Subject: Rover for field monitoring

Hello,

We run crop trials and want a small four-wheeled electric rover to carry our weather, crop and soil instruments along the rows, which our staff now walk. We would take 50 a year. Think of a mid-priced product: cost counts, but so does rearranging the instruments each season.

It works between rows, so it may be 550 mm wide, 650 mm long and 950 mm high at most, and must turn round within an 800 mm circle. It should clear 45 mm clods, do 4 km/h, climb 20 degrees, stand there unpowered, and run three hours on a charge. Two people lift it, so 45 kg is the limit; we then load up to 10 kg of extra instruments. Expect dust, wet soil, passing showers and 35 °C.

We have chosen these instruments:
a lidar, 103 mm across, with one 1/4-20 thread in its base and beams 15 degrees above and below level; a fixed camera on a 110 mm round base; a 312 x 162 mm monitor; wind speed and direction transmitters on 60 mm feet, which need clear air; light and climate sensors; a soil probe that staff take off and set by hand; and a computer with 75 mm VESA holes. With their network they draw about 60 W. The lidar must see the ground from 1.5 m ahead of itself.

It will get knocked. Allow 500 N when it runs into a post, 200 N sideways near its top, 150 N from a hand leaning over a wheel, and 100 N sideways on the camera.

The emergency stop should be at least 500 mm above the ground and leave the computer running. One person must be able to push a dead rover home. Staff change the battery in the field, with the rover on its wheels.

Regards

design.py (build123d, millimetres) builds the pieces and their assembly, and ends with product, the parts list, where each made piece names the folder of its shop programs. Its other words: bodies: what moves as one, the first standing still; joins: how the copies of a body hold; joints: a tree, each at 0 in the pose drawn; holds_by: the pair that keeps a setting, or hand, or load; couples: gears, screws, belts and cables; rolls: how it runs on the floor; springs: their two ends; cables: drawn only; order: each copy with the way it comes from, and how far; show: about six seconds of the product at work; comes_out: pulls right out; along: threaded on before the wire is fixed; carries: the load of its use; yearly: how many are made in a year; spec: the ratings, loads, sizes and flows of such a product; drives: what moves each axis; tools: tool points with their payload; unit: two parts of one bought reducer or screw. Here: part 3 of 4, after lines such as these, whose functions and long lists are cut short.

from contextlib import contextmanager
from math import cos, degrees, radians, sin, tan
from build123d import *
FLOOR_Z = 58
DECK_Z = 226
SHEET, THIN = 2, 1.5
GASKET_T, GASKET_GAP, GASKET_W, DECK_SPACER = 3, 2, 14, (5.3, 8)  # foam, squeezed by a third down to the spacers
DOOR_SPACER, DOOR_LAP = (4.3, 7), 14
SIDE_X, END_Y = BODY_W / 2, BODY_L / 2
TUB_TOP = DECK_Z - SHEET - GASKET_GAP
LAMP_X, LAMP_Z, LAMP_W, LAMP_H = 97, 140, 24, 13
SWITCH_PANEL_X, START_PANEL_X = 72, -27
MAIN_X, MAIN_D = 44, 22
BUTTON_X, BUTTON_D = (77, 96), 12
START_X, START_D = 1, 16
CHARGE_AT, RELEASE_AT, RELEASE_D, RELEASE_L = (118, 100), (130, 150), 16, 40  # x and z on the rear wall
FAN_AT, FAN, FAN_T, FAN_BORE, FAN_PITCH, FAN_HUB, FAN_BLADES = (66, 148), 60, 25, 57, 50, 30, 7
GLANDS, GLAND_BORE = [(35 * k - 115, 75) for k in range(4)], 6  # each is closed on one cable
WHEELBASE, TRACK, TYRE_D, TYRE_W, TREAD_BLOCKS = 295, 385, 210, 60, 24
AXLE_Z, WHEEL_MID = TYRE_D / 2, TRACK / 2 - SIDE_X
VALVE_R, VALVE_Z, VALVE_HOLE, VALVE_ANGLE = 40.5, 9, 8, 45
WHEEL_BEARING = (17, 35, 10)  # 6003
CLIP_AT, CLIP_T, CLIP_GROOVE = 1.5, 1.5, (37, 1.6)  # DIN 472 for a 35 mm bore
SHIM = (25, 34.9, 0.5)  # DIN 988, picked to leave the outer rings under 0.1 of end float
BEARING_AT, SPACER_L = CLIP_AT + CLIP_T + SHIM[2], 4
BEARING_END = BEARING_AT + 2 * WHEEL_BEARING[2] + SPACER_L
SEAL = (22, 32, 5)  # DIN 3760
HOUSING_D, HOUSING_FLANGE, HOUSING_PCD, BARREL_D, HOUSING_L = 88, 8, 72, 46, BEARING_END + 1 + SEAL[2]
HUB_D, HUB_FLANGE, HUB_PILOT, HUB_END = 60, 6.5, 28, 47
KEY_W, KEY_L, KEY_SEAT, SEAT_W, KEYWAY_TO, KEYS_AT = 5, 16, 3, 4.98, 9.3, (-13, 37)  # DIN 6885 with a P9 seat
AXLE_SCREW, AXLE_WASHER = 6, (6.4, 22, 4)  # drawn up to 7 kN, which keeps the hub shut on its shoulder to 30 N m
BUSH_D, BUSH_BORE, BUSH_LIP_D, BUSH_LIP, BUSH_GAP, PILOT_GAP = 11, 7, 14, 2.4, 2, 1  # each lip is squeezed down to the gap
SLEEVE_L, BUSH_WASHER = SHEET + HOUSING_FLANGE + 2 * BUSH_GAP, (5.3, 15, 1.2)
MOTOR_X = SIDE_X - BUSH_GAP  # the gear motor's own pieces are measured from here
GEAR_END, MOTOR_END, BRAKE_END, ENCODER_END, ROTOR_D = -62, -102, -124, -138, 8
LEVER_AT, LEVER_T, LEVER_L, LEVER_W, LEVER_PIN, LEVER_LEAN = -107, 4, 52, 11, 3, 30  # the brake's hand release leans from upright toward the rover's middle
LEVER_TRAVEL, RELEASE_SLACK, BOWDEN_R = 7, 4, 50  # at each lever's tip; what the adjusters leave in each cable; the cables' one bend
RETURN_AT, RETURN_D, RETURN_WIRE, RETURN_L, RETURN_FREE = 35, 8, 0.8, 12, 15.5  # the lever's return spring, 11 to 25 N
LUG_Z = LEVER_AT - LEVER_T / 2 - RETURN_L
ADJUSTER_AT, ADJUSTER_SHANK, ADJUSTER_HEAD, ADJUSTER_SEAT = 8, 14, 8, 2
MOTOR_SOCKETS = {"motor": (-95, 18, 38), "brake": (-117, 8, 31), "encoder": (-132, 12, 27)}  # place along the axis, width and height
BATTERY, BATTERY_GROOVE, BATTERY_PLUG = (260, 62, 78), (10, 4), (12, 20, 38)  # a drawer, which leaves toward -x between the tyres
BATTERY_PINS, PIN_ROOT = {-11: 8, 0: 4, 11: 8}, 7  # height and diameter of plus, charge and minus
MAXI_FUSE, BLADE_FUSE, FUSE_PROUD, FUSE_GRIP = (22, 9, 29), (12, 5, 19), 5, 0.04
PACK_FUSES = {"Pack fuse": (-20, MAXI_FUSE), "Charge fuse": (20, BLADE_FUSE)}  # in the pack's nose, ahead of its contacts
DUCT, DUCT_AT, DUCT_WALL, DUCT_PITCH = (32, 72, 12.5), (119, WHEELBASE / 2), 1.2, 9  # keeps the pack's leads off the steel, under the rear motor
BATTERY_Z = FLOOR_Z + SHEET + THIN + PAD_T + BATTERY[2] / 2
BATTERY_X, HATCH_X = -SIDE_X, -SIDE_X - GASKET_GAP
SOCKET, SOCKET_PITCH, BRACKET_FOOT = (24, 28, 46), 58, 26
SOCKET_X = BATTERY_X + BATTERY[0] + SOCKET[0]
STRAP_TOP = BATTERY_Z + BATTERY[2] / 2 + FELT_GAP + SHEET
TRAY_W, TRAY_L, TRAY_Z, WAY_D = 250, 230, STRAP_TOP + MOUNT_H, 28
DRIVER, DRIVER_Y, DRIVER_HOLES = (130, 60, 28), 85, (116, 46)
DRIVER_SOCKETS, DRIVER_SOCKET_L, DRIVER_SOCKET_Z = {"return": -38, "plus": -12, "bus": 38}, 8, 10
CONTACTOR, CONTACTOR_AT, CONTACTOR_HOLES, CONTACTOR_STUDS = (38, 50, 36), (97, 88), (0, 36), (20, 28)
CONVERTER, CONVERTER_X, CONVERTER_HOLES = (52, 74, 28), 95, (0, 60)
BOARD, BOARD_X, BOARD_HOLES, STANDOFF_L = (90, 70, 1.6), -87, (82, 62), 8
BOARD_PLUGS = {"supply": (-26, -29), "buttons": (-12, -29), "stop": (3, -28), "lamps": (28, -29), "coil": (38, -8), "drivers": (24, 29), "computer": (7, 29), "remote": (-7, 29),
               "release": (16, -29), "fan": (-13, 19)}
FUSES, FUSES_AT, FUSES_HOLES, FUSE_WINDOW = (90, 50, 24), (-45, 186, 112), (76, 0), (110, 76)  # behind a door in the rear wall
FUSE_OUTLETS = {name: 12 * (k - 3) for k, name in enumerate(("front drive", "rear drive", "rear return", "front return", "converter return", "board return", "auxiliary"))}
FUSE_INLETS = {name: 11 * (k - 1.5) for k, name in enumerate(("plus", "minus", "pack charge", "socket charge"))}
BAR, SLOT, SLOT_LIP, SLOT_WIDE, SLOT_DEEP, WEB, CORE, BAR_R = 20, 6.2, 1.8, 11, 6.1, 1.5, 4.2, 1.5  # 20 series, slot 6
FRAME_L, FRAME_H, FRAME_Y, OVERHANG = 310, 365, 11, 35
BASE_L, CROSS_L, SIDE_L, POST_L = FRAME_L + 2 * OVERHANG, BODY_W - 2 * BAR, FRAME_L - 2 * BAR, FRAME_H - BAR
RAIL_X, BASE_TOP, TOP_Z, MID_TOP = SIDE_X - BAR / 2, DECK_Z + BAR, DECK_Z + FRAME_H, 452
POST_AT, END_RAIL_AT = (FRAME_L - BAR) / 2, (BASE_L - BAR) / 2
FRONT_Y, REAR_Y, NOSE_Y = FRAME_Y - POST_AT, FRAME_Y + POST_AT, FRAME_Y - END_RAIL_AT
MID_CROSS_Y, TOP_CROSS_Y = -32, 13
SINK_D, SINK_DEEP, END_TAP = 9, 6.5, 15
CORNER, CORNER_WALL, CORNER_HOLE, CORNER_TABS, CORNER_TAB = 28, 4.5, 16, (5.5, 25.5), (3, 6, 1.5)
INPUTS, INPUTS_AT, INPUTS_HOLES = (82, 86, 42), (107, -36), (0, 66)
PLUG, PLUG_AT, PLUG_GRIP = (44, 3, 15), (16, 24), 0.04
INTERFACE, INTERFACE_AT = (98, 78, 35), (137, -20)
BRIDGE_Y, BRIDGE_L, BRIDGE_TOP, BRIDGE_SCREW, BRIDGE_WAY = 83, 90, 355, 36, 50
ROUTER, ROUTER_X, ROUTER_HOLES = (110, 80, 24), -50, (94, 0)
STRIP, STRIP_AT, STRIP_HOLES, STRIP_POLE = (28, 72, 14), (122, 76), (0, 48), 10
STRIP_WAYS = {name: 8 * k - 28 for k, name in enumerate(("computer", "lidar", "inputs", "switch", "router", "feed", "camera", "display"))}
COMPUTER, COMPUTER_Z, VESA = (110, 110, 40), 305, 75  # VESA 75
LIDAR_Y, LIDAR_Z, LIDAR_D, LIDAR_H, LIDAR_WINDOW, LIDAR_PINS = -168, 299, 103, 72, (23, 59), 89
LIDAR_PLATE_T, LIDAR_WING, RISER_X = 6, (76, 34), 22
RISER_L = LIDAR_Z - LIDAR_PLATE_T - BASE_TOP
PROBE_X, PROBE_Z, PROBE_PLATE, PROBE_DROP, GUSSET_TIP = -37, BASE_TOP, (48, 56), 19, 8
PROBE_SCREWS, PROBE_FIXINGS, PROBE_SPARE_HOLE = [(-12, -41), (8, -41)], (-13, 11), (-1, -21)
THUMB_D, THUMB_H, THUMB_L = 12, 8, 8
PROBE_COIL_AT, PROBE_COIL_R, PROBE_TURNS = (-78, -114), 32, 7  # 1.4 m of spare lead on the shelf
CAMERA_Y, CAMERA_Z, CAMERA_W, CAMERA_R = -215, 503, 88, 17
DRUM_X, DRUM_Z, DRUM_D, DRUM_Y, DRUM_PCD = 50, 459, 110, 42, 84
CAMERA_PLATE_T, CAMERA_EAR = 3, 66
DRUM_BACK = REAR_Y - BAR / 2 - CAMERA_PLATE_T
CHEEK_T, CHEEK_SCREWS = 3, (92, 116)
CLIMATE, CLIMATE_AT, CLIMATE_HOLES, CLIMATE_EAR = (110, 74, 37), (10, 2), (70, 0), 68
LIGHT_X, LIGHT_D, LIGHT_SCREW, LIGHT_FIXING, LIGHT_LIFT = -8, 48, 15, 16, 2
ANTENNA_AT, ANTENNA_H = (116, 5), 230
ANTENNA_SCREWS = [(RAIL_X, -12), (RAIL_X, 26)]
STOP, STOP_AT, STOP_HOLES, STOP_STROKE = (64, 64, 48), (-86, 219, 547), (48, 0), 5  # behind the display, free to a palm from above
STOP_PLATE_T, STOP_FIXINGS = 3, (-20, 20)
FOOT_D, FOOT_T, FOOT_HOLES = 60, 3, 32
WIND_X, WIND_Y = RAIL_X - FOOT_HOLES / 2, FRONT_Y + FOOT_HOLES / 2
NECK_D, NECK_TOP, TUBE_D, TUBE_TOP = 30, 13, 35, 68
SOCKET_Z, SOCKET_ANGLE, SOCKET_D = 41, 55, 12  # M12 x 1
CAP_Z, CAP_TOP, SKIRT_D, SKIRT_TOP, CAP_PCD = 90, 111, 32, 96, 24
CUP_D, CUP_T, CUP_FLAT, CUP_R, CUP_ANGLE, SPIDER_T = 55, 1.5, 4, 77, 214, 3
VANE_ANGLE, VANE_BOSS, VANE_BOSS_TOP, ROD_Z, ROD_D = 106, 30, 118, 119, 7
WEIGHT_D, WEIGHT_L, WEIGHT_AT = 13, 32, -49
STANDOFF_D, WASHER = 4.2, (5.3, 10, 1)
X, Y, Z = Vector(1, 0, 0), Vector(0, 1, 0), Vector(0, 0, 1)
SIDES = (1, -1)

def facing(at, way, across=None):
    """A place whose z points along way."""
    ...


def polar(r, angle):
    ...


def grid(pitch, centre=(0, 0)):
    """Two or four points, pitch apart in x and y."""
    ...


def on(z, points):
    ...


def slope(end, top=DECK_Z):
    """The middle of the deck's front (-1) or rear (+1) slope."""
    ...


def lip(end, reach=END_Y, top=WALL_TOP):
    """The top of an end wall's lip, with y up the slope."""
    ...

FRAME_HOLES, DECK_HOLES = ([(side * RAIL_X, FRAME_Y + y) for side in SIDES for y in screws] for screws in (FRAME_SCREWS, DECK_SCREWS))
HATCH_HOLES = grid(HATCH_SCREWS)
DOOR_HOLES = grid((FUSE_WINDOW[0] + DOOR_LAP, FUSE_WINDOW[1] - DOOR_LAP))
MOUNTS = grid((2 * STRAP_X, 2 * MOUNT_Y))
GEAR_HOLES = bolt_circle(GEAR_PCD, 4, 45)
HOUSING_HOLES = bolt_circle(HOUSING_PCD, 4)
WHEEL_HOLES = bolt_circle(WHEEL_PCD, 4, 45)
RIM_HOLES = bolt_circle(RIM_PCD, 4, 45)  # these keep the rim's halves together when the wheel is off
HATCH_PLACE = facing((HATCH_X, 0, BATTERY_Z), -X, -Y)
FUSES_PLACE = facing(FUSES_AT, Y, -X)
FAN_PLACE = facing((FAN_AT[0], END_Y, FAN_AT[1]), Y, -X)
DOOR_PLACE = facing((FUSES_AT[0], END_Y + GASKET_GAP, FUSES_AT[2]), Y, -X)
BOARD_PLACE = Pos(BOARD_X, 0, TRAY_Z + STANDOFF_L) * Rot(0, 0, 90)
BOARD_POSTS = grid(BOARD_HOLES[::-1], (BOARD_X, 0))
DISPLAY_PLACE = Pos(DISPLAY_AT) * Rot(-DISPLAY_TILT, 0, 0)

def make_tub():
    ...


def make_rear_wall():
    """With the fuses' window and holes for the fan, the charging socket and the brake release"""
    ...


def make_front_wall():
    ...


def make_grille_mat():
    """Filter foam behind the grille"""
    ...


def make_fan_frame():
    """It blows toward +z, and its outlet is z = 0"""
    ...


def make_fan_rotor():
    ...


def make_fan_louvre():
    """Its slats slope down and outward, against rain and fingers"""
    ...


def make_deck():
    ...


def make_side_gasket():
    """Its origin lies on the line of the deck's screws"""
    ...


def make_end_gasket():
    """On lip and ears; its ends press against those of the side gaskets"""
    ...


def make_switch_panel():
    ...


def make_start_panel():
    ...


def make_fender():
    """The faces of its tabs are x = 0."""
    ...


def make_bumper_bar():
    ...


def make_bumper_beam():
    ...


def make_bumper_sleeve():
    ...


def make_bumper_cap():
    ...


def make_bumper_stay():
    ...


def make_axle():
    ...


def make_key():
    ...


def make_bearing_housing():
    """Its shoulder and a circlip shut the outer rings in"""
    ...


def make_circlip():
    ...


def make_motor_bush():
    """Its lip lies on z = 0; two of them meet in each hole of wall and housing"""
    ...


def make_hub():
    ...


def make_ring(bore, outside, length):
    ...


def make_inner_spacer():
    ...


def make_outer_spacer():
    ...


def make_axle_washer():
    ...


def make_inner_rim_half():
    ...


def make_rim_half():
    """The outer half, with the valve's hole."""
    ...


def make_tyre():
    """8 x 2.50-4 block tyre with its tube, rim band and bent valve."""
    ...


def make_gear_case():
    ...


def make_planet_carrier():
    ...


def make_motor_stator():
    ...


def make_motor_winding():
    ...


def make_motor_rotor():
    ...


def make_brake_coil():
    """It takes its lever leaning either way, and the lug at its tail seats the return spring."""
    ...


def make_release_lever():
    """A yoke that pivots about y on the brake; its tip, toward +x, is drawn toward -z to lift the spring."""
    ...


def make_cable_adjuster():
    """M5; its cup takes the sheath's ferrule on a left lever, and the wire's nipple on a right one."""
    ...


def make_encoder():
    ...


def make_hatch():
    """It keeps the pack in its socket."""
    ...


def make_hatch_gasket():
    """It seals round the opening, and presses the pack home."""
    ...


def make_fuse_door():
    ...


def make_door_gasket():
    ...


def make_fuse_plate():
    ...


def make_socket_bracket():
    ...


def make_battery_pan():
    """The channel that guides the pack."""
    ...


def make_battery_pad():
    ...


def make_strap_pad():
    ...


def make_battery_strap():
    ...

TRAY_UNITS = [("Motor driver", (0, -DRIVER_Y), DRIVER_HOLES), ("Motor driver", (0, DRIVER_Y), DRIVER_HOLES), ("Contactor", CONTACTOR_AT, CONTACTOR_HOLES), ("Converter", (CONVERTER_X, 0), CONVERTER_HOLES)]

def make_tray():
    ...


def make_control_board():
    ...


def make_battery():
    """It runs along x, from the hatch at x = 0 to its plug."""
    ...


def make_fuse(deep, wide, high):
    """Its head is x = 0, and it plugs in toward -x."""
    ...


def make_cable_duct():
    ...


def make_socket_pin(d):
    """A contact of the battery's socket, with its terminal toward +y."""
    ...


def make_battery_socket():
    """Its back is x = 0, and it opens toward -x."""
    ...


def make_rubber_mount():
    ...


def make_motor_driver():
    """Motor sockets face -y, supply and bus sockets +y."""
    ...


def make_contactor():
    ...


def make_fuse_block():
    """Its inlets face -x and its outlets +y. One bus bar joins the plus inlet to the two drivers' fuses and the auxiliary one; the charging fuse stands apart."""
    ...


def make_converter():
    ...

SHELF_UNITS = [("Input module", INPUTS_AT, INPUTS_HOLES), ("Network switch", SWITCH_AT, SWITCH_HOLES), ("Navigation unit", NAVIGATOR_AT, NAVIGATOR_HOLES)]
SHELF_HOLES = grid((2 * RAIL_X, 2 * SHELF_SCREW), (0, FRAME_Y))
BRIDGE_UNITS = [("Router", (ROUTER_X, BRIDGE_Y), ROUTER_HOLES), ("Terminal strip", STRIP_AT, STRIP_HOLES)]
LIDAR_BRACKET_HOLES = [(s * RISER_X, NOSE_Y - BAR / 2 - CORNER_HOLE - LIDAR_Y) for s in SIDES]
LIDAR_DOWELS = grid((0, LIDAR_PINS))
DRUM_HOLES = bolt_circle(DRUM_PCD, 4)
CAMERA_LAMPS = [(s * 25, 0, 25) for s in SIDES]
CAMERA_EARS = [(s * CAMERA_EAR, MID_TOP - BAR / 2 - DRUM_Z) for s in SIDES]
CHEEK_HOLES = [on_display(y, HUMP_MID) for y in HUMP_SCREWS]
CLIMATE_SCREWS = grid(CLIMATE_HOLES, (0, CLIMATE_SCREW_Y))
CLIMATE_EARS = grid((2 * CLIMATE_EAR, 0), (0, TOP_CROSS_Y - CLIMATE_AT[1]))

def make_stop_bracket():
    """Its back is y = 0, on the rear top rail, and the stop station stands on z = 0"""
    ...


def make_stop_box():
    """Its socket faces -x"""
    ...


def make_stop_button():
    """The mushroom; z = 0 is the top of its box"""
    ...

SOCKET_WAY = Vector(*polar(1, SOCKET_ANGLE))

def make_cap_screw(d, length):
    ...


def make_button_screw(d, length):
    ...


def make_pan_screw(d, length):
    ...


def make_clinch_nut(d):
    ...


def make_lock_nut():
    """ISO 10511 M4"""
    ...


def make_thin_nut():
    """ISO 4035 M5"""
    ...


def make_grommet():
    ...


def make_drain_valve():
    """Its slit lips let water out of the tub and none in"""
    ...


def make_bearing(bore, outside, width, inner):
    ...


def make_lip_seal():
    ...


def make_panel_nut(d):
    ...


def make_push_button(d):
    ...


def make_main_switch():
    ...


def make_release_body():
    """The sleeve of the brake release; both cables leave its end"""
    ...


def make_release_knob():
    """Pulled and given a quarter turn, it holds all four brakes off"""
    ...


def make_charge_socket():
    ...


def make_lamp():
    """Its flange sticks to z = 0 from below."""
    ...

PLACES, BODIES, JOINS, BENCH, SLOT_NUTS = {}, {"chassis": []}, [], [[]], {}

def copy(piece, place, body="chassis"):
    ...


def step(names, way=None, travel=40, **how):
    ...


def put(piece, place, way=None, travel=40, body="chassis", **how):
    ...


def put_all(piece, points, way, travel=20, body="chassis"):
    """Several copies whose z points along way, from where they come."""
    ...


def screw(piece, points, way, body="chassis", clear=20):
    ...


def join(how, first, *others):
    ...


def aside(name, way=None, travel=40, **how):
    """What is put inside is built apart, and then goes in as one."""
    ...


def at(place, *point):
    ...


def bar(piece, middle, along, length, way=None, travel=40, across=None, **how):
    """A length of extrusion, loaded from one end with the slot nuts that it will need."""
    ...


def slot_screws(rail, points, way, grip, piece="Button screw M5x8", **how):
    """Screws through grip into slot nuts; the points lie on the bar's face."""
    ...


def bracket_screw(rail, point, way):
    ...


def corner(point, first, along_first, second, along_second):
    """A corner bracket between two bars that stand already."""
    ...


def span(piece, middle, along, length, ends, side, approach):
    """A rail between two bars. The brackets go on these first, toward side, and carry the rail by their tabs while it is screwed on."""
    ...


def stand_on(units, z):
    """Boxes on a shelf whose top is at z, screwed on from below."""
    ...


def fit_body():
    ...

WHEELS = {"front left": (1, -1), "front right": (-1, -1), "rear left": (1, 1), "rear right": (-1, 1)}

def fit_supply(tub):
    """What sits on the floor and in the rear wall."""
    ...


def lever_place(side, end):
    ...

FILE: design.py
def fit_drive(name, side, end):
    out, wheel, rotor = side * X, f"{name} wheel", f"{name} rotor"
    still = facing((side * SIDE_X, end * WHEELBASE / 2, AXLE_Z), out, side * Y)
    turning = still * Rot(0, 0, 90 - side * (90 - VALVE_ANGLE))
    inset, lever = Pos(0, 0, -BUSH_GAP), lever_place(side, end)
    put_all("Motor bush", [at(still, x, y, -SHEET) for x, y in GEAR_HOLES], -out)
    gearmotor = [copy(piece, still * inset) for piece in ("Gear case", "Motor stator", "Motor winding", "Brake coil", "Encoder")]
    gearmotor += [copy("Planet carrier", turning * inset, wheel), copy("Motor rotor", still * inset, rotor),
                  copy("Brake disc", still * inset * Pos(0, 0, MOTOR_END - 4), rotor), copy("Encoder disc", still * inset * Pos(0, 0, BRAKE_END - 7), rotor),
                  copy("Release lever", lever, f"{name} lever"), copy("Return spring", lever * Pos(RETURN_AT, 0, LUG_Z - LEVER_AT))]
    step(gearmotor, path=[list(out * -18), [0, 0, 200]])  # between the flange and its neighbour
    with aside(f"{name} adjuster", out, 20):
        put("Cable adjuster", lever * Pos(LEVER_L, 0, ADJUSTER_AT), body=f"{name} lever")
        put("Thin nut M5", lever * Pos(LEVER_L, 0, LEVER_T / 2), -out, 20, f"{name} lever")
    with aside(f"{name} spindle", out):
        axle = put("Axle", turning, body=wheel)
        for z in (BEARING_AT, BEARING_END - WHEEL_BEARING[2]):
            rings = step([copy("Wheel bearing inner", turning * Pos(0, 0, z), wheel), copy("Wheel bearing outer", still * Pos(0, 0, z))], out, 50)
            join("press", axle, rings[0])
            if z == BEARING_AT:
                put("Inner spacer", turning * Pos(0, 0, z + WHEEL_BEARING[2]), out, body=wheel)
                put("Outer spacer", still * Pos(0, 0, z + WHEEL_BEARING[2]), out)
        join("press", axle, *step([copy("Key", turning * Pos(0, 0, z), wheel) for z in KEYS_AT], turning.x_axis.direction, 20))
        housing = put("Bearing housing", still, out, 50)
        put("Bearing shim", still * Pos(0, 0, CLIP_AT + CLIP_T), -out)
        join("snap", housing, put("Circlip", still * Pos(0, 0, CLIP_AT), -out))
        join("press", housing, put("Lip seal", still * Pos(0, 0, HOUSING_L - SEAL[2]), out))
        put("Hub", turning, out, body=wheel)
        put("Axle washer", turning * Pos(0, 0, HUB_END), out, 10, wheel)
        screw("Cap screw M6x35", [at(still, 0, 0, HUB_END + AXLE_WASHER[2])], out, wheel)
    screw("Cap screw M5x16", [at(still, x, y, HOUSING_FLANGE) for x, y in HOUSING_HOLES], out)
    for x, y in GEAR_HOLES:  # these come in past the hub's flange
        path = [list(out * 18), list((at(still, x, y, 0) - still.position) / 3), list(out * 40)]
        put("Motor bush", still * Pos(x, y, HOUSING_FLANGE), path=path)
        put("Bush sleeve", still * Pos(x, y, -SHEET - BUSH_GAP), out, 60)
        put("Bush washer", still * Pos(x, y, HOUSING_FLANGE + BUSH_GAP), path=path)
    screw("Cap screw M5x25", [at(still, x, y, HOUSING_FLANGE + BUSH_GAP + BUSH_WASHER[2]) for x, y in GEAR_HOLES], out)
    middle = turning * Pos(0, 0, WHEEL_MID)
    with aside(f"{name} wheel", out, 80):
        put("Tyre", middle, body=wheel)
        put("Rim half", middle, out, body=wheel)
        put("Inner rim half", middle * Rot(180, 0, 0), -out, body=wheel)
        screw("Button screw M4x10", [at(middle, x, y, -THIN) for x, y in RIM_HOLES], -out, wheel)
        put_all("Lock nut M4", [at(middle, x, y, THIN) for x, y in RIM_HOLES], out, body=wheel)
    screw("Button screw M6x10", [at(middle, x, y, THIN) for x, y in WHEEL_HOLES], out, wheel)


def fit_electrics():
    put_all("Rubber mount", on(STRAP_TOP, MOUNTS), Z)
    with aside("tray", Z, 100):
        tray = put("Tray", Pos(0, 0, TRAY_Z))
        join("press", tray, *put_all("Standoff", on(TRAY_Z, BOARD_POSTS), Z))
        stand_on(TRAY_UNITS, TRAY_Z + SHEET)
        put("Control board", BOARD_PLACE, Z)
        screw("Pan screw M3x6", on(TRAY_Z + STANDOFF_L + BOARD[2], BOARD_POSTS), Z)
    screw("Button screw M4x6", on(TRAY_Z + SHEET, MOUNTS), Z)


def sealed_door(piece, gasket, place, points):
    """A door with its gasket, and the spacers that its screws draw it down on."""
    door, inward = put(piece, place), -place.z_axis.direction
    join("glue", door, put(gasket, place * Pos(0, 0, -GASKET_T), inward), *put_all("Door spacer", [at(place, x, y, 0) for x, y in points], inward))


def fit_doors():
    """The rover stands on its wheels for this: the pack slides in from the side, and plugs itself in."""
    with aside("fuse door", Y):
        sealed_door("Fuse door", "Door gasket", DOOR_PLACE, DOOR_HOLES)
    screw("Button screw M4x10", [at(DOOR_PLACE, x, y, SHEET) for x, y in DOOR_HOLES], Y)
    with aside("battery", -X, BATTERY[0] + 100):
        battery = put("Battery", Pos(BATTERY_X, 0, BATTERY_Z))
        for piece, (y, _) in PACK_FUSES.items():
            join("press", battery, put(piece, Pos(BATTERY_X + BATTERY[0] + FUSE_PROUD, y, BATTERY_Z), X))
    with aside("hatch", path=[[-5, 0, 0], [0, 0, -160]]):
        sealed_door("Hatch", "Hatch gasket", HATCH_PLACE, HATCH_HOLES)
    screw("Button screw M4x10", [at(HATCH_PLACE, x, y, SHEET) for x, y in HATCH_HOLES], -X)


def fit_deck(tub, walls):
    join("glue", tub, *step([copy("Side gasket", Pos(RAIL_X, 0, TUB_TOP)), copy("Side gasket", Pos(-RAIL_X, 0, TUB_TOP + GASKET_T) * Rot(0, 180, 0))], Z))
    for end, wall in walls.items():
        join("glue", wall, put("End gasket", lip(end).location, lip(end).z_dir))
    put_all("Deck spacer", on(TUB_TOP, FRAME_HOLES + DECK_HOLES), Z)  # the gaskets' holes keep them in place
    with aside("deck", Z, 80):
        deck = put("Deck", Pos(0, 0, DECK_Z))
        front = slope(-1)
        for piece, x in (("Switch panel", SWITCH_PANEL_X), ("Start panel", START_PANEL_X)):
            join("glue", deck, put(piece, front.location * Pos(x, 0, 0), front.z_dir))
        for piece, x, d in [("Main switch", MAIN_X, MAIN_D), ("Start button", START_X, START_D), *[("Small button", x, BUTTON_D) for x in BUTTON_X]]:
            put(piece, front.location * Pos(x, 0, THIN), front.z_dir)
            put(f"Panel nut M{d}", front.location * Pos(x, 0, -SHEET - 3), -front.z_dir)
        put_all("Gland", on(DECK_Z, GLANDS), Z)
        put_all("Gland nut", on(DECK_Z - SHEET, GLANDS), -Z)
    screw("Cap screw M5x10", on(DECK_Z, DECK_HOLES), Z)


def fit_base_frame():
    z = DECK_Z + BAR / 2
    with aside("base frame", Z):
        nose = bar("Cross rail", (0, NOSE_Y, z), X, CROSS_L)
        rails = {s: bar("Base rail", (s * RAIL_X, FRAME_Y, z), -s * Y, BASE_L, s * X, across=s * X) for s in SIDES}
        put("Cross rail", facing((0, FRAME_Y + END_RAIL_AT, z), X, Y), Z)
        posts = {}
        for s in SIDES:
            screw("Cap screw M5x25", [(s * (SIDE_X - SINK_DEEP), FRAME_Y + e * END_RAIL_AT, z) for e in SIDES], s * X)
            for e in SIDES:
                posts[s, e] = bar("Post", (s * RAIL_X, FRAME_Y + e * POST_AT, BASE_TOP + POST_L / 2), Z, POST_L, Z, across=e * X)
                screw("Cap screw M5x25", [(s * RAIL_X, FRAME_Y + e * POST_AT, DECK_Z + SINK_DEEP)], -Z)
                corner((s * RAIL_X, FRAME_Y + e * FRAME_L / 2, BASE_TOP), rails[s], e * Y, posts[s, e], Z)
    screw("Cap screw M5x25", on(BASE_TOP - SINK_DEEP, FRAME_HOLES), Z)
    return nose, rails, posts


def fit_shelves(rails):
    top = BASE_TOP + SHEET
    with aside("shelf", Z, 400):
        put("Shelf", Pos(0, 0, BASE_TOP))
        inputs = stand_on(SHELF_UNITS, top)[0]
    for s in SIDES:
        slot_screws(rails[s], [(x, y, BASE_TOP) for x, y in SHELF_HOLES if x * s > 0], Z, SHEET)
    join("press", inputs, put("Terminal plug", Pos(INPUTS_AT[0] + PLUG_AT[0], INPUTS_AT[1] - INPUTS[1] / 2, top + PLUG_AT[1]), -Y, 20))
    place = Pos(*INTERFACE_AT, top + INPUTS[2])
    join("glue", inputs, step([copy("Interface box", place), copy("Interface lid", place * Pos(0, 0, INTERFACE[2] - 4))], Z)[0])  # foam tape
    with aside("bridge", Z, 400):
        put("Bridge", Pos(0, BRIDGE_Y, BRIDGE_TOP))
        put("Grommet", Pos(BRIDGE_WAY, BRIDGE_Y, BRIDGE_TOP - SHEET), Z, 20)
        stand_on(BRIDGE_UNITS, BRIDGE_TOP)
        put("Computer", facing((SIDE_X + SHEET, BRIDGE_Y, COMPUTER_Z), X, Y), X)
        screw("Button screw M4x8", [(SIDE_X, y, z) for y, z in grid((VESA, VESA), (BRIDGE_Y, COMPUTER_Z))], -X)
    for s in SIDES:
        slot_screws(rails[s], [(s * SIDE_X, BRIDGE_Y + e * BRIDGE_SCREW, DECK_Z + BAR / 2) for e in SIDES], s * X, SHEET)


def fit_nose(nose):
    face = NOSE_Y - BAR / 2
    place = Pos(PROBE_X, face, PROBE_Z)
    put("Probe bracket", place, -Y)
    slot_screws(nose, [(PROBE_X + x, face, DECK_Z + BAR / 2) for x in PROBE_FIXINGS], -Y, SHEET)
    put("Soil probe", place, -Y)
    step([copy("Thumb screw", place * Pos(x, y, 0), f"probe screw {k}") for k, (x, y) in enumerate(PROBE_SCREWS, 1)], Z, THUMB_L + 4)
    risers = {s: bar("Riser", (s * RISER_X, NOSE_Y, BASE_TOP + RISER_L / 2), Z, RISER_L, Z) for s in SIDES}
    for s in SIDES:
        corner((s * (RISER_X + BAR / 2), NOSE_Y, BASE_TOP), nose, s * X, risers[s], Z)
    under, place = LIDAR_Z - LIDAR_PLATE_T, Pos(0, LIDAR_Y, LIDAR_Z)
    with aside("lidar", path=[[0, -2, 0], [0, 0, 40]]):
        plate = put("Lidar plate", Pos(0, LIDAR_Y, under))
        join("press", plate, *put_all("Dowel", [at(place, x, y, -LIDAR_PLATE_T) for x, y in LIDAR_DOWELS], Z))
        step([copy(piece, place) for piece in ("Lidar base", "Lidar window", "Lidar cap", "Lidar stator")] + [copy(piece, place, "lidar rotor") for piece in ("Lidar magnets", "Lidar head")], Z)
        put_all("Lidar screw", [(0, LIDAR_Y, under)], -Z)
        step([copy("Plate bracket", facing((s * RISER_X, face, under), -Z, -Y)) for s in SIDES], -Z)
        screw("Cap screw M5x10", [at(place, x, y, -LIDAR_PLATE_T - CORNER_WALL) for x, y in LIDAR_BRACKET_HOLES], -Z)
    for s in SIDES:
        bracket_screw(risers[s], (s * RISER_X, face, under - CORNER_HOLE), -Y)


def rail_between_posts(posts, end, top):
    return span("Cross rail", (0, FRAME_Y + end * POST_AT, top - BAR / 2), X, CROSS_L, {s: posts[s, end] for s in SIDES}, -Z, end * Y)


def rail_between_sides(piece, sides, y, top):
    return span(piece, (0, y, top - BAR / 2), X, CROSS_L, sides, -Y, Z)


def fit_middle(posts):
    sides = {s: span("Side rail", (s * RAIL_X, FRAME_Y, MID_TOP - BAR / 2), Y, SIDE_L, {e: posts[s, e] for e in SIDES}, -Z, s * X) for s in SIDES}
    rail_between_sides("Camera rail", sides, MID_CROSS_Y, MID_TOP)
    place, back = Pos(0, CAMERA_Y, CAMERA_Z), DRUM_BACK + CAMERA_PLATE_T
    with aside("camera", Z, 250):
        step([copy(piece, place) for piece in ("Camera housing", "Camera bezel", "Camera window", "Camera lens", "Camera shield")]
             + [copy("Camera lamp", place * Pos(point)) for point in CAMERA_LAMPS] + [copy("Camera base", facing((DRUM_X, DRUM_Y, DRUM_Z), Y, X))])
        put("Camera plate", facing((DRUM_X, back, DRUM_Z), -Y, X), Y)
        screw("Button screw M5x10", [(DRUM_X + x, back, DRUM_Z + z) for x, z in DRUM_HOLES], Y)
    screw("Cap screw M5x25", [(0, MID_CROSS_Y, MID_TOP - BAR + SINK_DEEP)], -Z)
    rear = rail_between_posts(posts, 1, MID_TOP)
    slot_screws(rear, [(DRUM_X + x, back, DRUM_Z + z) for x, z in CAMERA_EARS], -Y, CAMERA_PLATE_T)

def fit_top(posts):
    z = TOP_Z - BAR / 2
    front = rail_between_posts(posts, -1, TOP_Z)
    rear = rail_between_posts(posts, 1, TOP_Z)
    sides = {s: bar("Side rail", (s * RAIL_X, FRAME_Y, z), Y, SIDE_L, Z) for s in SIDES}
    for e in SIDES:
        screw("Cap screw M5x25", [(s * RAIL_X, FRAME_Y + e * (FRAME_L / 2 - SINK_DEEP), z) for s in SIDES], e * Y)
    cross = rail_between_sides("Cross rail", sides, TOP_CROSS_Y, TOP_Z)
    back = REAR_Y + BAR / 2
    put("Stop bracket", Pos(STOP_AT[0], back, STOP_AT[2]), Y)
    slot_screws(rear, [(STOP_AT[0] + x, back, z) for x in STOP_FIXINGS], Y, STOP_PLATE_T)
    step([copy("Stop box", Pos(STOP_AT)), copy("Stop button", Pos(STOP_AT) * Pos(0, 0, STOP[2]), "stop button")], Z)
    screw("Button screw M4x10", on(STOP_AT[2] - STOP_PLATE_T, grid(STOP_HOLES, STOP_AT[:2])), -Z)
    for s in SIDES:
        put("Display cheek", facing((s * (CROSS_L - CHEEK_T) / 2 - CHEEK_T / 2, 0, 0), X, Y), Z)
        slot_screws(sides[s], [(s * CROSS_L / 2, y, z) for y in CHEEK_SCREWS], -s * X, CHEEK_T)
    place = Pos(*CLIMATE_AT, TOP_Z)
    with aside("climate box", Z, 60):
        put("Climate plate", place)
        put("Climate box", place * Pos(0, 0, SHEET), Z)
        screw("Button screw M4x8", [at(place, x, y, 0) for x, y in CLIMATE_SCREWS], -Z)
    slot_screws(cross, [at(place, x, y, 0) for x, y in CLIMATE_EARS], Z, SHEET)
    plate = put("Antenna plate", Pos(*ANTENNA_AT, TOP_Z), Z)
    slot_screws(sides[1], on(TOP_Z, ANTENNA_SCREWS), Z, SHEET)
    step([copy(piece, DISPLAY_PLACE) for piece in ("Display", "Screen bed", "Screen")], Z, 80)
    for s in SIDES:
        screw("Button screw M4x10", [(s * CROSS_L / 2, y, height) for y, height in CHEEK_HOLES], s * X)
    join("magnet", plate, put("Antenna", Pos(*ANTENNA_AT, TOP_Z + SHEET), Z))
    place = Pos(LIGHT_X, FRONT_Y, TOP_Z)
    with aside("light sensor", Z):
        put("Light bracket", place)
        put("Light sensor", place * Pos(0, 0, LIGHT_LIFT + SHEET), Z)
        screw("Button screw M3x8", [at(place, s * LIGHT_SCREW, 0, LIGHT_LIFT) for s in SIDES], -Z)
    slot_screws(front, [(LIGHT_X + s * LIGHT_FIXING, FRONT_Y - BAR / 2, z) for s in SIDES], -Y, SHEET)
    return front, sides


def fit_wind_sensor(side, rotor, angle, parts, front, side_rail):
    """parts: the rotor's pieces, each with its place on the rotor."""
    foot = Pos(side * WIND_X, WIND_Y, TOP_Z)
    socket = foot * facing(SOCKET_WAY * (TUBE_D / 2) + Z * SOCKET_Z, SOCKET_WAY, Z)
    step([copy("Sensor body", foot), copy("Sensor head", foot), copy("Sensor socket", socket)] + [copy(piece, foot * Rot(0, 0, angle) * place, rotor) for piece, place in parts], Z)
    for rail, s in ((front, -1), (side_rail, 1)):
        slot_screws(rail, [at(foot, s * side * FOOT_HOLES / 2, s * FOOT_HOLES / 2, 0)], Z, FOOT_T, "Cap screw M5x8", clear=10)  # a ball-ended key passes the socket
    put("Sensor plug", socket, SOCKET_WAY, 12)


CUP_WHEEL = [("Cup cap", Pos()), ("Spider", Pos(0, 0, CAP_TOP)), *[("Cup", Rot(0, 0, 120 * k) * facing((CUP_R, 0, CAP_TOP + SPIDER_T / 2), Y, X)) for k in range(3)]]
VANE = [("Vane cap", Pos()), ("Vane rod", facing((0, 0, ROD_Z), Y, -X)), ("Vane fin", facing((-THIN / 2, 0, ROD_Z), X, Y)), ("Vane weight", facing((0, WEIGHT_AT - WEIGHT_L / 2, ROD_Z), Y, -X))]

tub_body, end_walls = fit_body()
fit_supply(tub_body)
for wheel_name, (wheel_side, wheel_end) in WHEELS.items():
    fit_drive(wheel_name, wheel_side, wheel_end)
fit_electrics()
fit_deck(tub_body, end_walls)
nose_rail, base_rails, frame_posts = fit_base_frame()
fit_shelves(base_rails)
fit_nose(nose_rail)
fit_middle(frame_posts)
top_front, top_sides = fit_top(frame_posts)
fit_wind_sensor(1, "cups", CUP_ANGLE, CUP_WHEEL, top_front, top_sides[1])
fit_wind_sensor(-1, "vane", VANE_ANGLE - 90, VANE, top_front, top_sides[-1])
fit_doors()

# ---------------------------------------------------------------- cables
# Rails:
#   24 V, 60 A: battery (100 A), the 60 A fuse in its nose, its socket, 10 mm2 to the fuse block's bus bar. It carries 35 A at rated torque, and 73 A for seconds at the peak.
#   24 V, 2 x 40 A: that bus bar, a 40 A fuse and a pole of the contactor for each driver; 6 mm2 out and back.
#     Each driver feeds two motors (7.5 A rated, 16.7 A at 20 N m), their brakes (0.3 A) and their encoders: 34 A at the peak.
#   24 V, 10 A: the same bus bar, 10 A fuse, main switch, then the converter and the control board, whose plug takes 10 A; 1.25 mm2 at least.
#   29 V, 5 A: charging socket, 7.5 A fuse, 1.5 mm2 to the charge pin of the battery's socket, and a second 7.5 A fuse in the pack's nose.
#   24 V, 1 A: the control board's own fuse, then both lamps, the fan (0.2 A), the contactor's coil and the drivers' logic.
#   12 V, 10 A: converter, terminal strip, then a 3 A fuse to the computer and 2 A fuses to lidar box, camera, display, router, network switch and input module; these draw 5 A.
#   5 V, 0.2 A: computer to the navigation unit.
# The stop button has two contacts. One breaks the plus of the contactor's coil and of its precharge, the other the minus of both drivers' enable inputs.
#   Either cuts the drives, so that the motors coast, and lets the spring brakes close.
#   The board reads each, the contactor's mirror contact, the release knob's switch and, through the drivers, each brake's own lever switch, and won't drive if one is amiss.
# The drivers limit a motor's braking current to 4 A (8.5 N m at the wheel with gear friction) and every change of speed to 1 m/s2; 20 N m is for steps and skid turns only.
#   Motor and brake never brake together: a brake closes at standstill, or when its motor coasts.
# The board's thermistor starts the fan at 30 C; the drives are throttled from 50 C.
# No two plugs of the board are alike in kind and number of ways.
# Signals:
#   CAN from the computer to the control board and on to both drivers; the remote receiver and the three front buttons to the control board.
#   Ethernet from the switch to computer, lidar box, camera, input module and router.
#   The antenna's twin lead to the router; its satellite fix and time pulse to the navigation unit.
#   RS-485 from cups, vane, light sensor, climate box and soil probe to the input module, each with its 12 V in the same cable.
def strand(d, colour, points):
    """points: each with the cable's direction there."""
    return {"d": d, "finish": f"{colour} rubber", "through": [["chassis", [round(v, 1) for v in point], [round(v, 3) for v in way.normalized()]] for point, way in points]}


def cable(d, colour, *points):
    """It hangs in a free curve through the points."""
    points = [Vector(point) for point in points]
    ways = [(b - a).normalized() for a, b in zip(points, points[1:])]
    return strand(d, colour, [(point, a + b) for point, a, b in zip(points, ways[:1] + ways, ways + ways[-1:])])


def lead(d, colour, *corners, radius=None):
    """It is laid straight from corner to corner, and takes each at the radius, or else at just over three diameters."""
    corners = [Vector(corner) for corner in corners]
    ways = [(b - a).normalized() for a, b in zip(corners, corners[1:])]
    points = [(corners[0], ways[0])]
    for corner, a, b in zip(corners[1:], ways, ways[1:]):
        reach = (radius or 3.1 * d) * tan(radians(a.get_angle(b)) / 2)
        points += [(corner - a * reach, a), (corner + b * reach, b)] if reach > 0.5 else [(corner, a + b)]
    return strand(d, colour, points + [(corners[-1], ways[-1])])


def coil(centre, across, radius, turns, pitch, start=90):
    """Loose upright loops of spare cable."""
    across = Vector(across).normalized()
    points = []
    for k in range(int(8 * turns) + 1):
        u, v = polar(radius - 7 * sin(0.42 * k) ** 2, start + 45 * k)
        points.append(Vector(centre) + across * (u + 5 * sin(0.3 * k)) + Z * v + across.cross(Z) * (pitch * k / 8))
    return points


def flat_coil(centre, z, radius, turns, pitch, start):
    """Spare lead that lies on a shelf, from its top turn down."""
    return [Vector(*centre, z + pitch * (turns - k / 8)) + polar(radius, start - 45 * k) for k in range(int(8 * turns) + 1)]


def outlet(point, way, straight):
    """A lead's end, and its first corner straight out from there."""
    return [Vector(point), Vector(point) + way * straight]


def behind(x):
    """The back of a switch on the front slope."""
    return outlet(slope(-1).from_local_coords((x, 0, -24.5)), -slope(-1).z_dir, 20)


def plug(name, straight):
    return outlet(at(BOARD_PLACE, *BOARD_PLUGS[name], BOARD[2]), Z, straight)


def fuse_outlet(name, straight):
    return outlet(at(FUSES_PLACE, FUSE_OUTLETS[name], FUSES[1] / 2 + 3, FUSES[2] / 2), Z, straight)


def fuse_inlet(name, straight):
    return outlet(at(FUSES_PLACE, -FUSES[0] / 2 - 3, FUSE_INLETS[name], FUSES[2] / 2), X, straight)


def pack(pin, straight):
    return outlet((SOCKET_X - PIN_ROOT, SOCKET[1] / 2 + 3, BATTERY_Z + list(BATTERY_PINS)[pin]), Y, straight)


def driver(end, x, side, straight):
    """A socket's face, by the driver's own x and the side that it is on; the rear driver is turned round."""
    return outlet((-end * x, end * (DRIVER_Y - side * (DRIVER[1] / 2 + DRIVER_SOCKET_L)), TRAY_Z + SHEET + DRIVER_SOCKET_Z), -end * side * Y, straight)


def supply(end, name):
    return driver(end, DRIVER_SOCKETS[name], 1, 32)


def stud(pole, side, way, straight):
    """A cable lug on the contactor; pole 1 is the front driver's."""
    return outlet(Vector(*CONTACTOR_AT, TRAY_Z + SHEET + CONTACTOR[2] + 4) + Vector(pole * CONTACTOR_STUDS[0], side * CONTACTOR_STUDS[1]) / 2 + way * 5, way, straight)


def duct(k, d, before, after):
    """The corners before and after the duct."""
    return [(DUCT_AT[0] + k * DUCT_PITCH, DUCT_AT[1] + y, FLOOR_Z + SHEET + DUCT_WALL + d / 2 + 0.5) for y in (-DUCT[1] / 2 - before, DUCT[1] / 2 + after)]


def converter(x, side, straight):
    return outlet((CONVERTER_X + x, side * CONVERTER[1] / 2, TRAY_Z + 12), side * Y, straight)


def bowden(axle, end):
    """One level quarter bend from the knob to an axle. The sheath bears on the left lever and the wire goes on to the right one, so that a pull draws both together and opens the bend a little."""
    left, right = (at(lever_place(side, end), LEVER_L, 0, ADJUSTER_AT + ADJUSTER_SEAT) for side in SIDES)
    knob = Vector(RELEASE_AT[0] - 3 * end, END_Y - RELEASE_L, RELEASE_AT[1])
    sheath, nipple = lead(5, "black", knob, (knob.X, left.Y, left.Z), left, radius=BOWDEN_R), lead(5, "grey", right, right - X * 5)
    sheath["through"][-1][0] = f"{axle} left lever"
    for point in nipple["through"]:
        point[0] = f"{axle} right lever"
    start, *way = sheath["through"]
    return [sheath, nipple, {"d": 1.6, "finish": "steel", "through": [["brake release", *start[1:]], *way, nipple["through"][0]]}]


def strip(name, pole=-1):
    """The end of a lead on the terminal strip, and a point above it."""
    return [(STRIP_AT[0] + STRIP_POLE * pole, STRIP_AT[1] + STRIP_WAYS[name], BRIDGE_TOP + STRIP[2] + height) for height in (-3, 11)]


def gland(k, above):
    """The corners below and above a gland."""
    return [Vector(*GLANDS[k], DECK_Z + height) for height in (-27, above)]


def drive_cables(side, end):
    return [lead(d, colour, *driver(end, -end * side * (MOTOR_X + place), -1, WHEELBASE / 2 - DRIVER_Y - DRIVER[1] / 2 - DRIVER_SOCKET_L), (side * (MOTOR_X + place), end * WHEELBASE / 2, AXLE_Z + top))
            for (place, _, top), d, colour in zip(MOTOR_SOCKETS.values(), (6, 3, 4), ("orange", "blue", "grey"))]


def wind_lead(side, *points):
    socket = Vector(side * WIND_X, WIND_Y, TOP_Z + SOCKET_Z)
    return cable(4, "black", socket + SOCKET_WAY * 61.5, socket + SOCKET_WAY * 66, *points)


CABLES = [
    # in the tub
    *[lead for side, end in WHEELS.values() for lead in drive_cables(side, end)],
    # from the battery's socket under the rear motor to the fuses
    lead(6.5, "red", *pack(0, 25), *duct(-1, 6.5, 12, 18), *fuse_inlet("plus", 40)[::-1]),
    lead(6.5, "black", *pack(2, 40), *duct(1, 6.5, 12, 34), *fuse_inlet("minus", 50)[::-1]),
    lead(3, "red", *pack(1, 32), *duct(0, 3, 12, 26), (76, 192, 108), *fuse_inlet("pack charge", 40)[::-1]),
    lead(4, "black", *outlet((CHARGE_AT[0], END_Y - 16, CHARGE_AT[1]), -Y, 20), *fuse_inlet("socket charge", 20)[::-1]),
    # drive rail
    lead(5, "red", *fuse_outlet("front drive", 26), (96, 172, 172), *stud(1, 1, Y, 30)[::-1]),
    lead(5, "red", *fuse_outlet("rear drive", 38), (66, 170, 180), *stud(-1, 1, Y, 30)[::-1]),
    lead(5, "red", *stud(-1, -1, -X, 36), (18, 12, 208), *supply(1, "plus")[::-1]),
    lead(5, "red", *stud(1, -1, -Y, 22), (10, 34, 198), *supply(-1, "plus")[::-1]),
    lead(5, "black", *fuse_outlet("rear return", 55), (26, 144, 215), (26, 19, 215), *supply(1, "return")[::-1]),
    lead(5, "black", *fuse_outlet("front return", 60), (-27, 161, 212), (-26, 31, 212), *supply(-1, "return")[::-1]),
    # auxiliary rail; the leads to the deck's switches lie in loops across the nose, so that the deck can be lifted and unplugged
    lead(3, "red", *fuse_outlet("auxiliary", 62), (-94, 182, 217), (-105, -147, 215), (-83, -161, 219), *behind(MAIN_X - 4)[::-1]),
    lead(3, "red", *behind(MAIN_X + 4), (-86, -150, 148), (-88, -139, 207), (92, -127, 193), *converter(-8, -1, 30)[::-1]),
    lead(2.5, "red", *behind(MAIN_X), (-110, -175, 176), (-109, -144, 222), *plug("supply", 30)[::-1]),
    lead(3, "black", *fuse_outlet("converter return", 50), (-62, 170, 217), (-62, 50, 217), (40, -40, 217), (103, -70, 200), *converter(8, -1, 40)[::-1]),
    lead(2.5, "black", *fuse_outlet("board return", 60), (-69, 169, 218), (-75, 48, 192), *plug("supply", 24)[::-1]),
    *[lead(2.5, "grey", *behind(x), (122 - 6 * k, -186 + 6 * k, 160 + 8 * k), (120 - 6 * k, -120 - 6 * k, 198), (-40, -60 - 6 * k, 204), *plug("buttons", 26 + 3 * k)[::-1]) for k, x in enumerate((START_X, *BUTTON_X))],
    *[lead(2.5, "white", *outlet((s * LAMP_X, SHEET + 8 - END_Y, LAMP_Z), Y, 25), (s * 80, -130, 198), (s * 20 - 50, -50, 201), *plug("lamps", 24)[::-1]) for s in SIDES],
    lead(4, "blue", *plug("coil", 36), (39, -9, 206), (64, 48, 196), *outlet((CONTACTOR_AT[0] + 8, CONTACTOR_AT[1] - CONTACTOR[1] / 2 - 4, TRAY_Z + SHEET + 26), -Y, 14)[::-1]),
    lead(4, "violet", *plug("drivers", 34), (-81, 29, 180), *supply(1, "bus")[::-1]),
    lead(4, "violet", *plug("drivers", 40), (10, 10, 213), *supply(-1, "bus")[::-1]),
    lead(2.5, "blue", *outlet(at(FAN_PLACE, FAN / 2, 14, -SHEET - FAN_T + 5), -X, 16), (-122, 214, 176), (-134, 60, 204), *plug("fan", 38)[::-1]),
    # brake release, and its switch
    *bowden("rear", 1),
    *bowden("front", -1),
    lead(2.5, "white", *outlet((RELEASE_AT[0], END_Y - RELEASE_L + 5, RELEASE_AT[1] + RELEASE_D / 2 - 1), Z, 30), (66, 130, 213), (60, 30, 207), *plug("release", 22)[::-1]),
    # up through the deck, each with a loop below that lets the deck lift 200 mm
    lead(GLAND_BORE, "black", *plug("stop", 30), (-99, -11, 185), (-118, -62, 170), (-38, -62, 214), *gland(0, 60), (-119, 184, 290), (-150, 200, 500),
         *outlet((STOP_AT[0] - STOP[0] / 2 - 12, STOP_AT[1], STOP_AT[2] + STOP[2] / 3), -X, 22)[::-1]),
    lead(GLAND_BORE, "grey", *plug("remote", 30), (-144, -161, 190), (-104, -158, 197), *gland(1, 60), (-81, 9, 300), *outlet((-80, BRIDGE_Y - ROUTER[1] / 2, BRIDGE_TOP + 12), -Y, 29)[::-1]),
    lead(GLAND_BORE, "#3c3c42", *plug("computer", 36), (-82, 103, 177), (-95, 178, 180), (-45, 178, 199), *gland(2, 64), (100, 178, 294), (167, 178, 296), (165, 135, 296)),
    lead(GLAND_BORE, "black", *converter(18, 1, 20), (136, 70, 185), (126, 176, 190), (-10, 176, 199), *gland(3, 60), (BRIDGE_WAY, BRIDGE_Y, 310), (BRIDGE_WAY, BRIDGE_Y, 400),
         Vector(strip("feed")[0]) + Z * 34, strip("feed")[0]),
    # 12 V from the terminal strip
    cable(3, "red", *strip("computer"), (130, 28, 382), (140, 25, 345), (156, 16, 336), (165, 24, 339), (165, 30, 339)),
    cable(3, "black", *strip("lidar"), (110, 38, 392), (102, 26, 376), (100, 26, 350), (110, 28, 312), (110, 19, 305)),
    *[cable(2.6, colour, *strip("inputs", 2 * k - 1), (70, 10 + 8 * k, 388), (10 + 14 * k, -40, 376), (24, -50 - 8 * k, 310), (58, -40 - 8 * k, 276), (66, -40 - 8 * k, 276))
      for k, colour in enumerate(("red", "black"))],
    *[cable(2.6, colour, *strip("switch", 2 * k - 1), (60, 24, 400 - 8 * k), (-20, -20 + 12 * k, 392), (-60, 24, 320), (-70 + 8 * k, 22, 266), (-70 + 8 * k, 12, 262))
      for k, colour in enumerate(("red", "#2e9e8f"))],
    *[cable(2.6, colour, *strip("router", 2 * k - 1), (90, 60 + 12 * k, 392), (40, 54 + 8 * k, 378), (12, 58 + 8 * k, 367), (5, 58 + 8 * k, 367)) for k, colour in enumerate(("#d0336a", "white"))],
    cable(4, "black", *strip("camera"), (96, 150, 392), (60, 196, 430), (DRUM_X + 4, 176, DRUM_Z + 15), (DRUM_X + 4, 150, DRUM_Z + 15), (DRUM_X + 4, DRUM_BACK, DRUM_Z + 15)),
    cable(4, "black", *strip("display"), (116, 150, 396), (108, 180, 440), (108, 176, 520), (100, 140, 548), (90, 122, 575), at(DISPLAY_PLACE, 90, 105, -30)),
    # network
    cable(5, "yellow", (-94, -49, 263), (-94, -62, 263), (-80, -92, 320), (-22, -82, 342), (40, -88, 340), (74, -70, 318), (80, -36, 305), (88, -30, 305)),
    cable(5, "yellow", (-77, -49, 263), (-77, -62, 263), (-50, -104, 322), (20, -110, 342), (66, -92, 338), (52, -70, 290), (60, -62, 268), (66, -62, 268)),
    cable(5, "#2c6fb5", (-60, -49, 263), (-60, -62, 263), (-50, -78, 310), (-20, -50, 362), (-30, 0, 372), (-40, 36, 367), (-40, 43, 367)),
    cable(5, "#2e9e8f", (-43, -49, 263), (-43, -62, 263), (-34, -74, 330), (-14, -30, 392), (20, 40, 392), (20, 150, 390), (30, 196, 436), (DRUM_X - 4, 176, DRUM_Z + 15), (DRUM_X - 4, 150, DRUM_Z + 15), (DRUM_X - 4, DRUM_BACK, DRUM_Z + 15)),
    cable(5, "#77787f", (-26, -49, 263), (-26, -62, 263), (-10, -72, 290), (10, -10, 300), (60, 100, 280), (100, 190, 290), *coil((186, 208, 274), (1, 0.3, 0), 42, 2, -7, 150), (160, 180, 280), (165, 148, 274), (165, 135, 274)),
    cable(6, "#55565e", (*[a + b for a, b in zip(polar(LIDAR_D / 2 + 10, 50), (0, LIDAR_Y))], LIDAR_Z + 9), (46, -113, LIDAR_Z + 9), *coil((74, -94, 301), X, 46, 3.25, 7, 110), (96, -110, 280), (122, -106, 304), (137, -76, 304), (137, -67, 304)),
    cable(5, "#3c3c42", (128, -93, 278), (128, -100, 278), (152, -108, 262), (168, -60, 236), (166, -10, 240), (160, 6, 268), (165, 22, 274), (165, 31, 274)),
    cable(3, "black", (26, 2, 258), (26, 10, 258), (70, 22, 262), (140, 18, 264), (160, 14, 272), (165, 26, 278), (165, 31, 278)),
    *[cable(2.6, colour, (16 + 6 * k, -30, 268), (16 + 6 * k, -32, 290), (34 - 9 * k, -72 + 7 * k, 346 + 6 * k), (-14 - 5 * k, -78 + 15 * k, 384 - 9 * k), (-60 + 9 * k, -40 + 11 * k, 358 + 10 * k),
            (-36 + 14 * k, -2, 390 - 8 * k), (-24 + 5 * k, 32, 368), (-24 + 5 * k, 43, 367)) for k, colour in enumerate(("yellow", "#2c6fb5", "white", "red"))],
    # display and antenna, with their spare lengths
    cable(5, "black", (165, 135, 314), (165, 150, 314), (200, 176, 322), (238, 166, 300), (246, 172, 215), (242, 196, 200), (238, 228, 240), *coil((204, 232, 272), (1, 0.3, 0), 33, 1.5, -6, 0)[:-3], (176, 216, 330), (166, 184, 400), (162, 180, 500), (120, 184, 548), (70, 136, 552), (60, 122, 575), at(DISPLAY_PLACE, 60, 105, -30)),
    cable(3, "black", (ANTENNA_AT[0], ANTENNA_AT[1] + 15, TOP_Z + 5), (ANTENNA_AT[0] + 2, 32, TOP_Z + 6), (156, 64, 600), (172, 108, 584), *coil((182, 88, 510), (0.42, 0.91, 0), 58, 9, 2.2), (176, 44, 520), (172, 50, 470), (168, 84, 410), (120, 108, 396), (40, 103, 370), (13, 103, 367)),
    # sensors
    wind_lead(1, (164, -42, 612), (140, -34, 612), (118, -44, 596), (104, -40, 540), (92, -14, 470), (84, -8, 400), (70, -40, 330), (60, -70, 296), (90, -104, 280), (110, -96, 278), (110, -89, 278)),
    wind_lead(-1, (-78, -52, 606), (-70, -46, 540), (-62, -8, 470), (-40, -14, 400), (10, -60, 330), (50, -96, 290), (115, -104, 279), (115, -89, 278)),
    cable(4, "black", (CLIMATE_AT[0] - 68, CLIMATE_AT[1] - 12, TOP_Z + 26), (-64, -10, 617), (-82, -16, 596), (-76, -12, 540), (-56, 20, 470), (0, -6, 410), (40, -50, 330), (70, -100, 284), (120, -104, 279), (120, -89, 278)),
    cable(3, "black", (LIGHT_X, FRONT_Y + LIGHT_D / 2, TOP_Z + 8), (LIGHT_X, -104, 599), (30, -84, 584), (72, -40, 560), (76, -10, 490), (60, -12, 410), (56, -56, 330), (76, -102, 282), (125, -103, 279), (125, -89, 278)),
    cable(3, "black", (PROBE_X - 3, NOSE_Y - 43, PROBE_Z - 17), (PROBE_X - 3, NOSE_Y - 37, PROBE_Z - 17), (-52, -193, 230), (-70, -185, 238), (-80, -179, 252), (-86, -164, 266),
          *flat_coil(PROBE_COIL_AT, BASE_TOP + SHEET + 2, PROBE_COIL_R, PROBE_TURNS + 0.5, 3.2, 225), (-28, -112, 250), (0, -124, 251), (40, -128, 254), (110, -112, 268), (135, -98, 278), (135, -89, 278)),
    cable(3, "red", (160, 96, 250), (160, 94, 238), (159, 78, 216), (158, 58, 201), (158, 40, 191)),
    cable(7, "yellow", (158, 40, 191), (158, 28, 184)),
    cable(2.5, "white", (186, 90, 556), (172, 116, 590), (153, 140, 580), (158, 126, 566), (172, 116, 584), (192, 128, 622)),
    cable(3, "yellow", (153, -132, 264), (166, -124, 246), (180, -114, 226)),
]


def copies(piece, shape):
    return [place * shape for place in PLACES[piece]]


if __name__ == "__main__":
    assembly = Compound(children=[
        *copies("Tub", make_tub()),  # Tub
        *copies("Front wall", make_front_wall()),  # Front wall
        *copies("Rear wall", make_rear_wall()),  # Rear wall
        *copies("Bumper beam", make_bumper_beam()),  # Bumper beam
        *copies("Hatch", make_hatch()),  # Hatch
        *copies("Hatch gasket", make_hatch_gasket()),  # Hatch gasket
        *copies("Fuse door", make_fuse_door()),  # Fuse door
        *copies("Door gasket", make_door_gasket()),  # Door gasket
        *copies("Door spacer", make_ring(*DOOR_SPACER, GASKET_GAP)),  # Door spacer
        *copies("Fuse plate", make_fuse_plate()),  # Fuse plate
        *copies("Socket bracket", make_socket_bracket()),  # Socket bracket
        *copies("Battery pan", make_battery_pan()),  # Battery pan
        *copies("Clinch nut M5", make_clinch_nut(5)),  # Clinch nut M5
        *copies("Clinch nut M4", make_clinch_nut(4)),  # Clinch nut M4
        *copies("Lamp", make_lamp()),  # Lamp
        *copies("Bumper bar", make_bumper_bar()),  # Bumper bar
        *copies("Bumper sleeve", make_bumper_sleeve()),  # Bumper sleeve
        *copies("Bumper cap", make_bumper_cap()),  # Bumper cap
        *copies("Bumper stay", make_bumper_stay()),  # Bumper stay
        *copies("Cap screw M6x60", make_cap_screw(6, 60)),  # Cap screw M6x60
        *copies("Grille mat", make_grille_mat()),  # Grille mat
        *copies("Fender", make_fender()),  # Fender
        *copies("Button screw M4x8", make_button_screw(4, 8)),  # Button screw M4x8
        *copies("Gear case", make_gear_case()),  # Gear case
        *copies("Motor stator", make_motor_stator()),  # Motor stator
        *copies("Motor winding", make_motor_winding()),  # Motor winding
        *copies("Brake coil", make_brake_coil()),  # Brake coil
        *copies("Encoder", make_encoder()),  # Encoder
        *copies("Planet carrier", make_planet_carrier()),  # Planet carrier
        *copies("Motor rotor", make_motor_rotor()),  # Motor rotor
        *copies("Brake disc", make_ring(ROTOR_D, 40, 3)),  # Brake disc
        *copies("Encoder disc", make_ring(ROTOR_D, 30, 1)),  # Encoder disc
        *copies("Release lever", make_release_lever()),  # Release lever
        *copies("Return spring", make_ring(RETURN_D - 2 * RETURN_WIRE, RETURN_D, RETURN_L)),  # Return spring
        *copies("Cable adjuster", make_cable_adjuster()),  # Cable adjuster
        *copies("Thin nut M5", make_thin_nut()),  # Thin nut M5
        *copies("Release body", make_release_body()),  # Release body
        *copies("Release knob", make_release_knob()),  # Release knob
        *copies("Fan frame", make_fan_frame()),  # Fan frame
        *copies("Fan rotor", make_fan_rotor()),  # Fan rotor
        *copies("Fan louvre", make_fan_louvre()),  # Fan louvre
        *copies("Cap screw M4x35", make_cap_screw(4, 35)),  # Cap screw M4x35
        *copies("Axle", make_axle()),  # Axle
        *copies("Wheel bearing inner", make_bearing(*WHEEL_BEARING, inner=True)),  # Wheel bearing inner
        *copies("Wheel bearing outer", make_bearing(*WHEEL_BEARING, inner=False)),  # Wheel bearing outer
        *copies("Inner spacer", make_inner_spacer()),  # Inner spacer
        *copies("Outer spacer", make_outer_spacer()),  # Outer spacer
        *copies("Bearing housing", make_bearing_housing()),  # Bearing housing
        *copies("Lip seal", make_lip_seal()),  # Lip seal
        *copies("Key", make_key()),  # Key
        *copies("Hub", make_hub()),  # Hub
        *copies("Axle washer", make_axle_washer()),  # Axle washer
        *copies("Cap screw M6x35", make_cap_screw(6, 35)),  # Cap screw M6x35
        *copies("Circlip", make_circlip()),  # Circlip
        *copies("Bearing shim", make_ring(*SHIM)),  # Bearing shim
        *copies("Motor bush", make_motor_bush()),  # Motor bush
        *copies("Bush sleeve", make_ring(WASHER[0], BUSH_BORE, SLEEVE_L)),  # Bush sleeve
        *copies("Bush washer", make_ring(*BUSH_WASHER)),  # Bush washer
        *copies("Cap screw M5x16", make_cap_screw(5, 16)),  # Cap screw M5x16
        *copies("Tyre", make_tyre()),  # Tyre
        *copies("Rim half", make_rim_half()),  # Rim half
        *copies("Inner rim half", make_inner_rim_half()),  # Inner rim half
        *copies("Lock nut M4", make_lock_nut()),  # Lock nut M4
        *copies("Button screw M6x10", make_button_screw(6, 10)),  # Button screw M6x10
        *copies("Battery pad", make_battery_pad()),  # Battery pad
        *copies("Battery", make_battery()),  # Battery
        *copies("Battery socket", make_battery_socket()),  # Battery socket
        *copies("Power pin", make_socket_pin(max(BATTERY_PINS.values()))),  # Power pin
        *copies("Charge pin", make_socket_pin(BATTERY_PINS[0])),  # Charge pin
        *copies("Pack fuse", make_fuse(*MAXI_FUSE)),  # Pack fuse
        *copies("Charge fuse", make_fuse(*BLADE_FUSE)),  # Charge fuse
        *copies("Cable duct", make_cable_duct()),  # Cable duct
        *copies("Battery strap", make_battery_strap()),  # Battery strap
        *copies("Strap pad", make_strap_pad()),  # Strap pad
        *copies("Button screw M5x8", make_button_screw(5, 8)),  # Button screw M5x8
        *copies("Rubber mount", make_rubber_mount()),  # Rubber mount
        *copies("Tray", make_tray()),  # Tray
        *copies("Drain valve", make_drain_valve()),  # Drain valve
        *copies("Grommet", make_grommet()),  # Grommet
        *copies("Standoff", make_ring(3, STANDOFF_D, STANDOFF_L)),  # Standoff
        *copies("Motor driver", make_motor_driver()),  # Motor driver
        *copies("Contactor", make_contactor()),  # Contactor
        *copies("Fuse block", make_fuse_block()),  # Fuse block
        *copies("Converter", make_converter()),  # Converter
        *copies("Control board", make_control_board()),  # Control board
        *copies("Pan screw M3x6", make_pan_screw(3, 6)),  # Pan screw M3x6
        *copies("Button screw M4x6", make_button_screw(4, 6)),  # Button screw M4x6
        *copies("Deck", make_deck()),  # Deck
        *copies("Side gasket", make_side_gasket()),  # Side gasket
        *copies("End gasket", make_end_gasket()),  # End gasket
        *copies("Deck spacer", make_ring(*DECK_SPACER, GASKET_GAP)),  # Deck spacer
        *copies("Switch panel", make_switch_panel()),  # Switch panel
        *copies("Start panel", make_start_panel()),  # Start panel
        *copies("Main switch", make_main_switch()),  # Main switch
        *copies("Panel nut M22", make_panel_nut(22)),  # Panel nut M22
        *copies("Start button", make_push_button(START_D)),  # Start button
        *copies("Panel nut M16", make_panel_nut(16)),  # Panel nut M16
        *copies("Small button", make_push_button(BUTTON_D)),  # Small button
        *copies("Panel nut M12", make_panel_nut(12)),  # Panel nut M12
        *copies("Stop button", make_stop_button()),  # Stop button
        *copies("Stop box", make_stop_box()),  # Stop box
        *copies("Stop bracket", make_stop_bracket()),  # Stop bracket
        *copies("Charge socket", make_charge_socket()),  # Charge socket
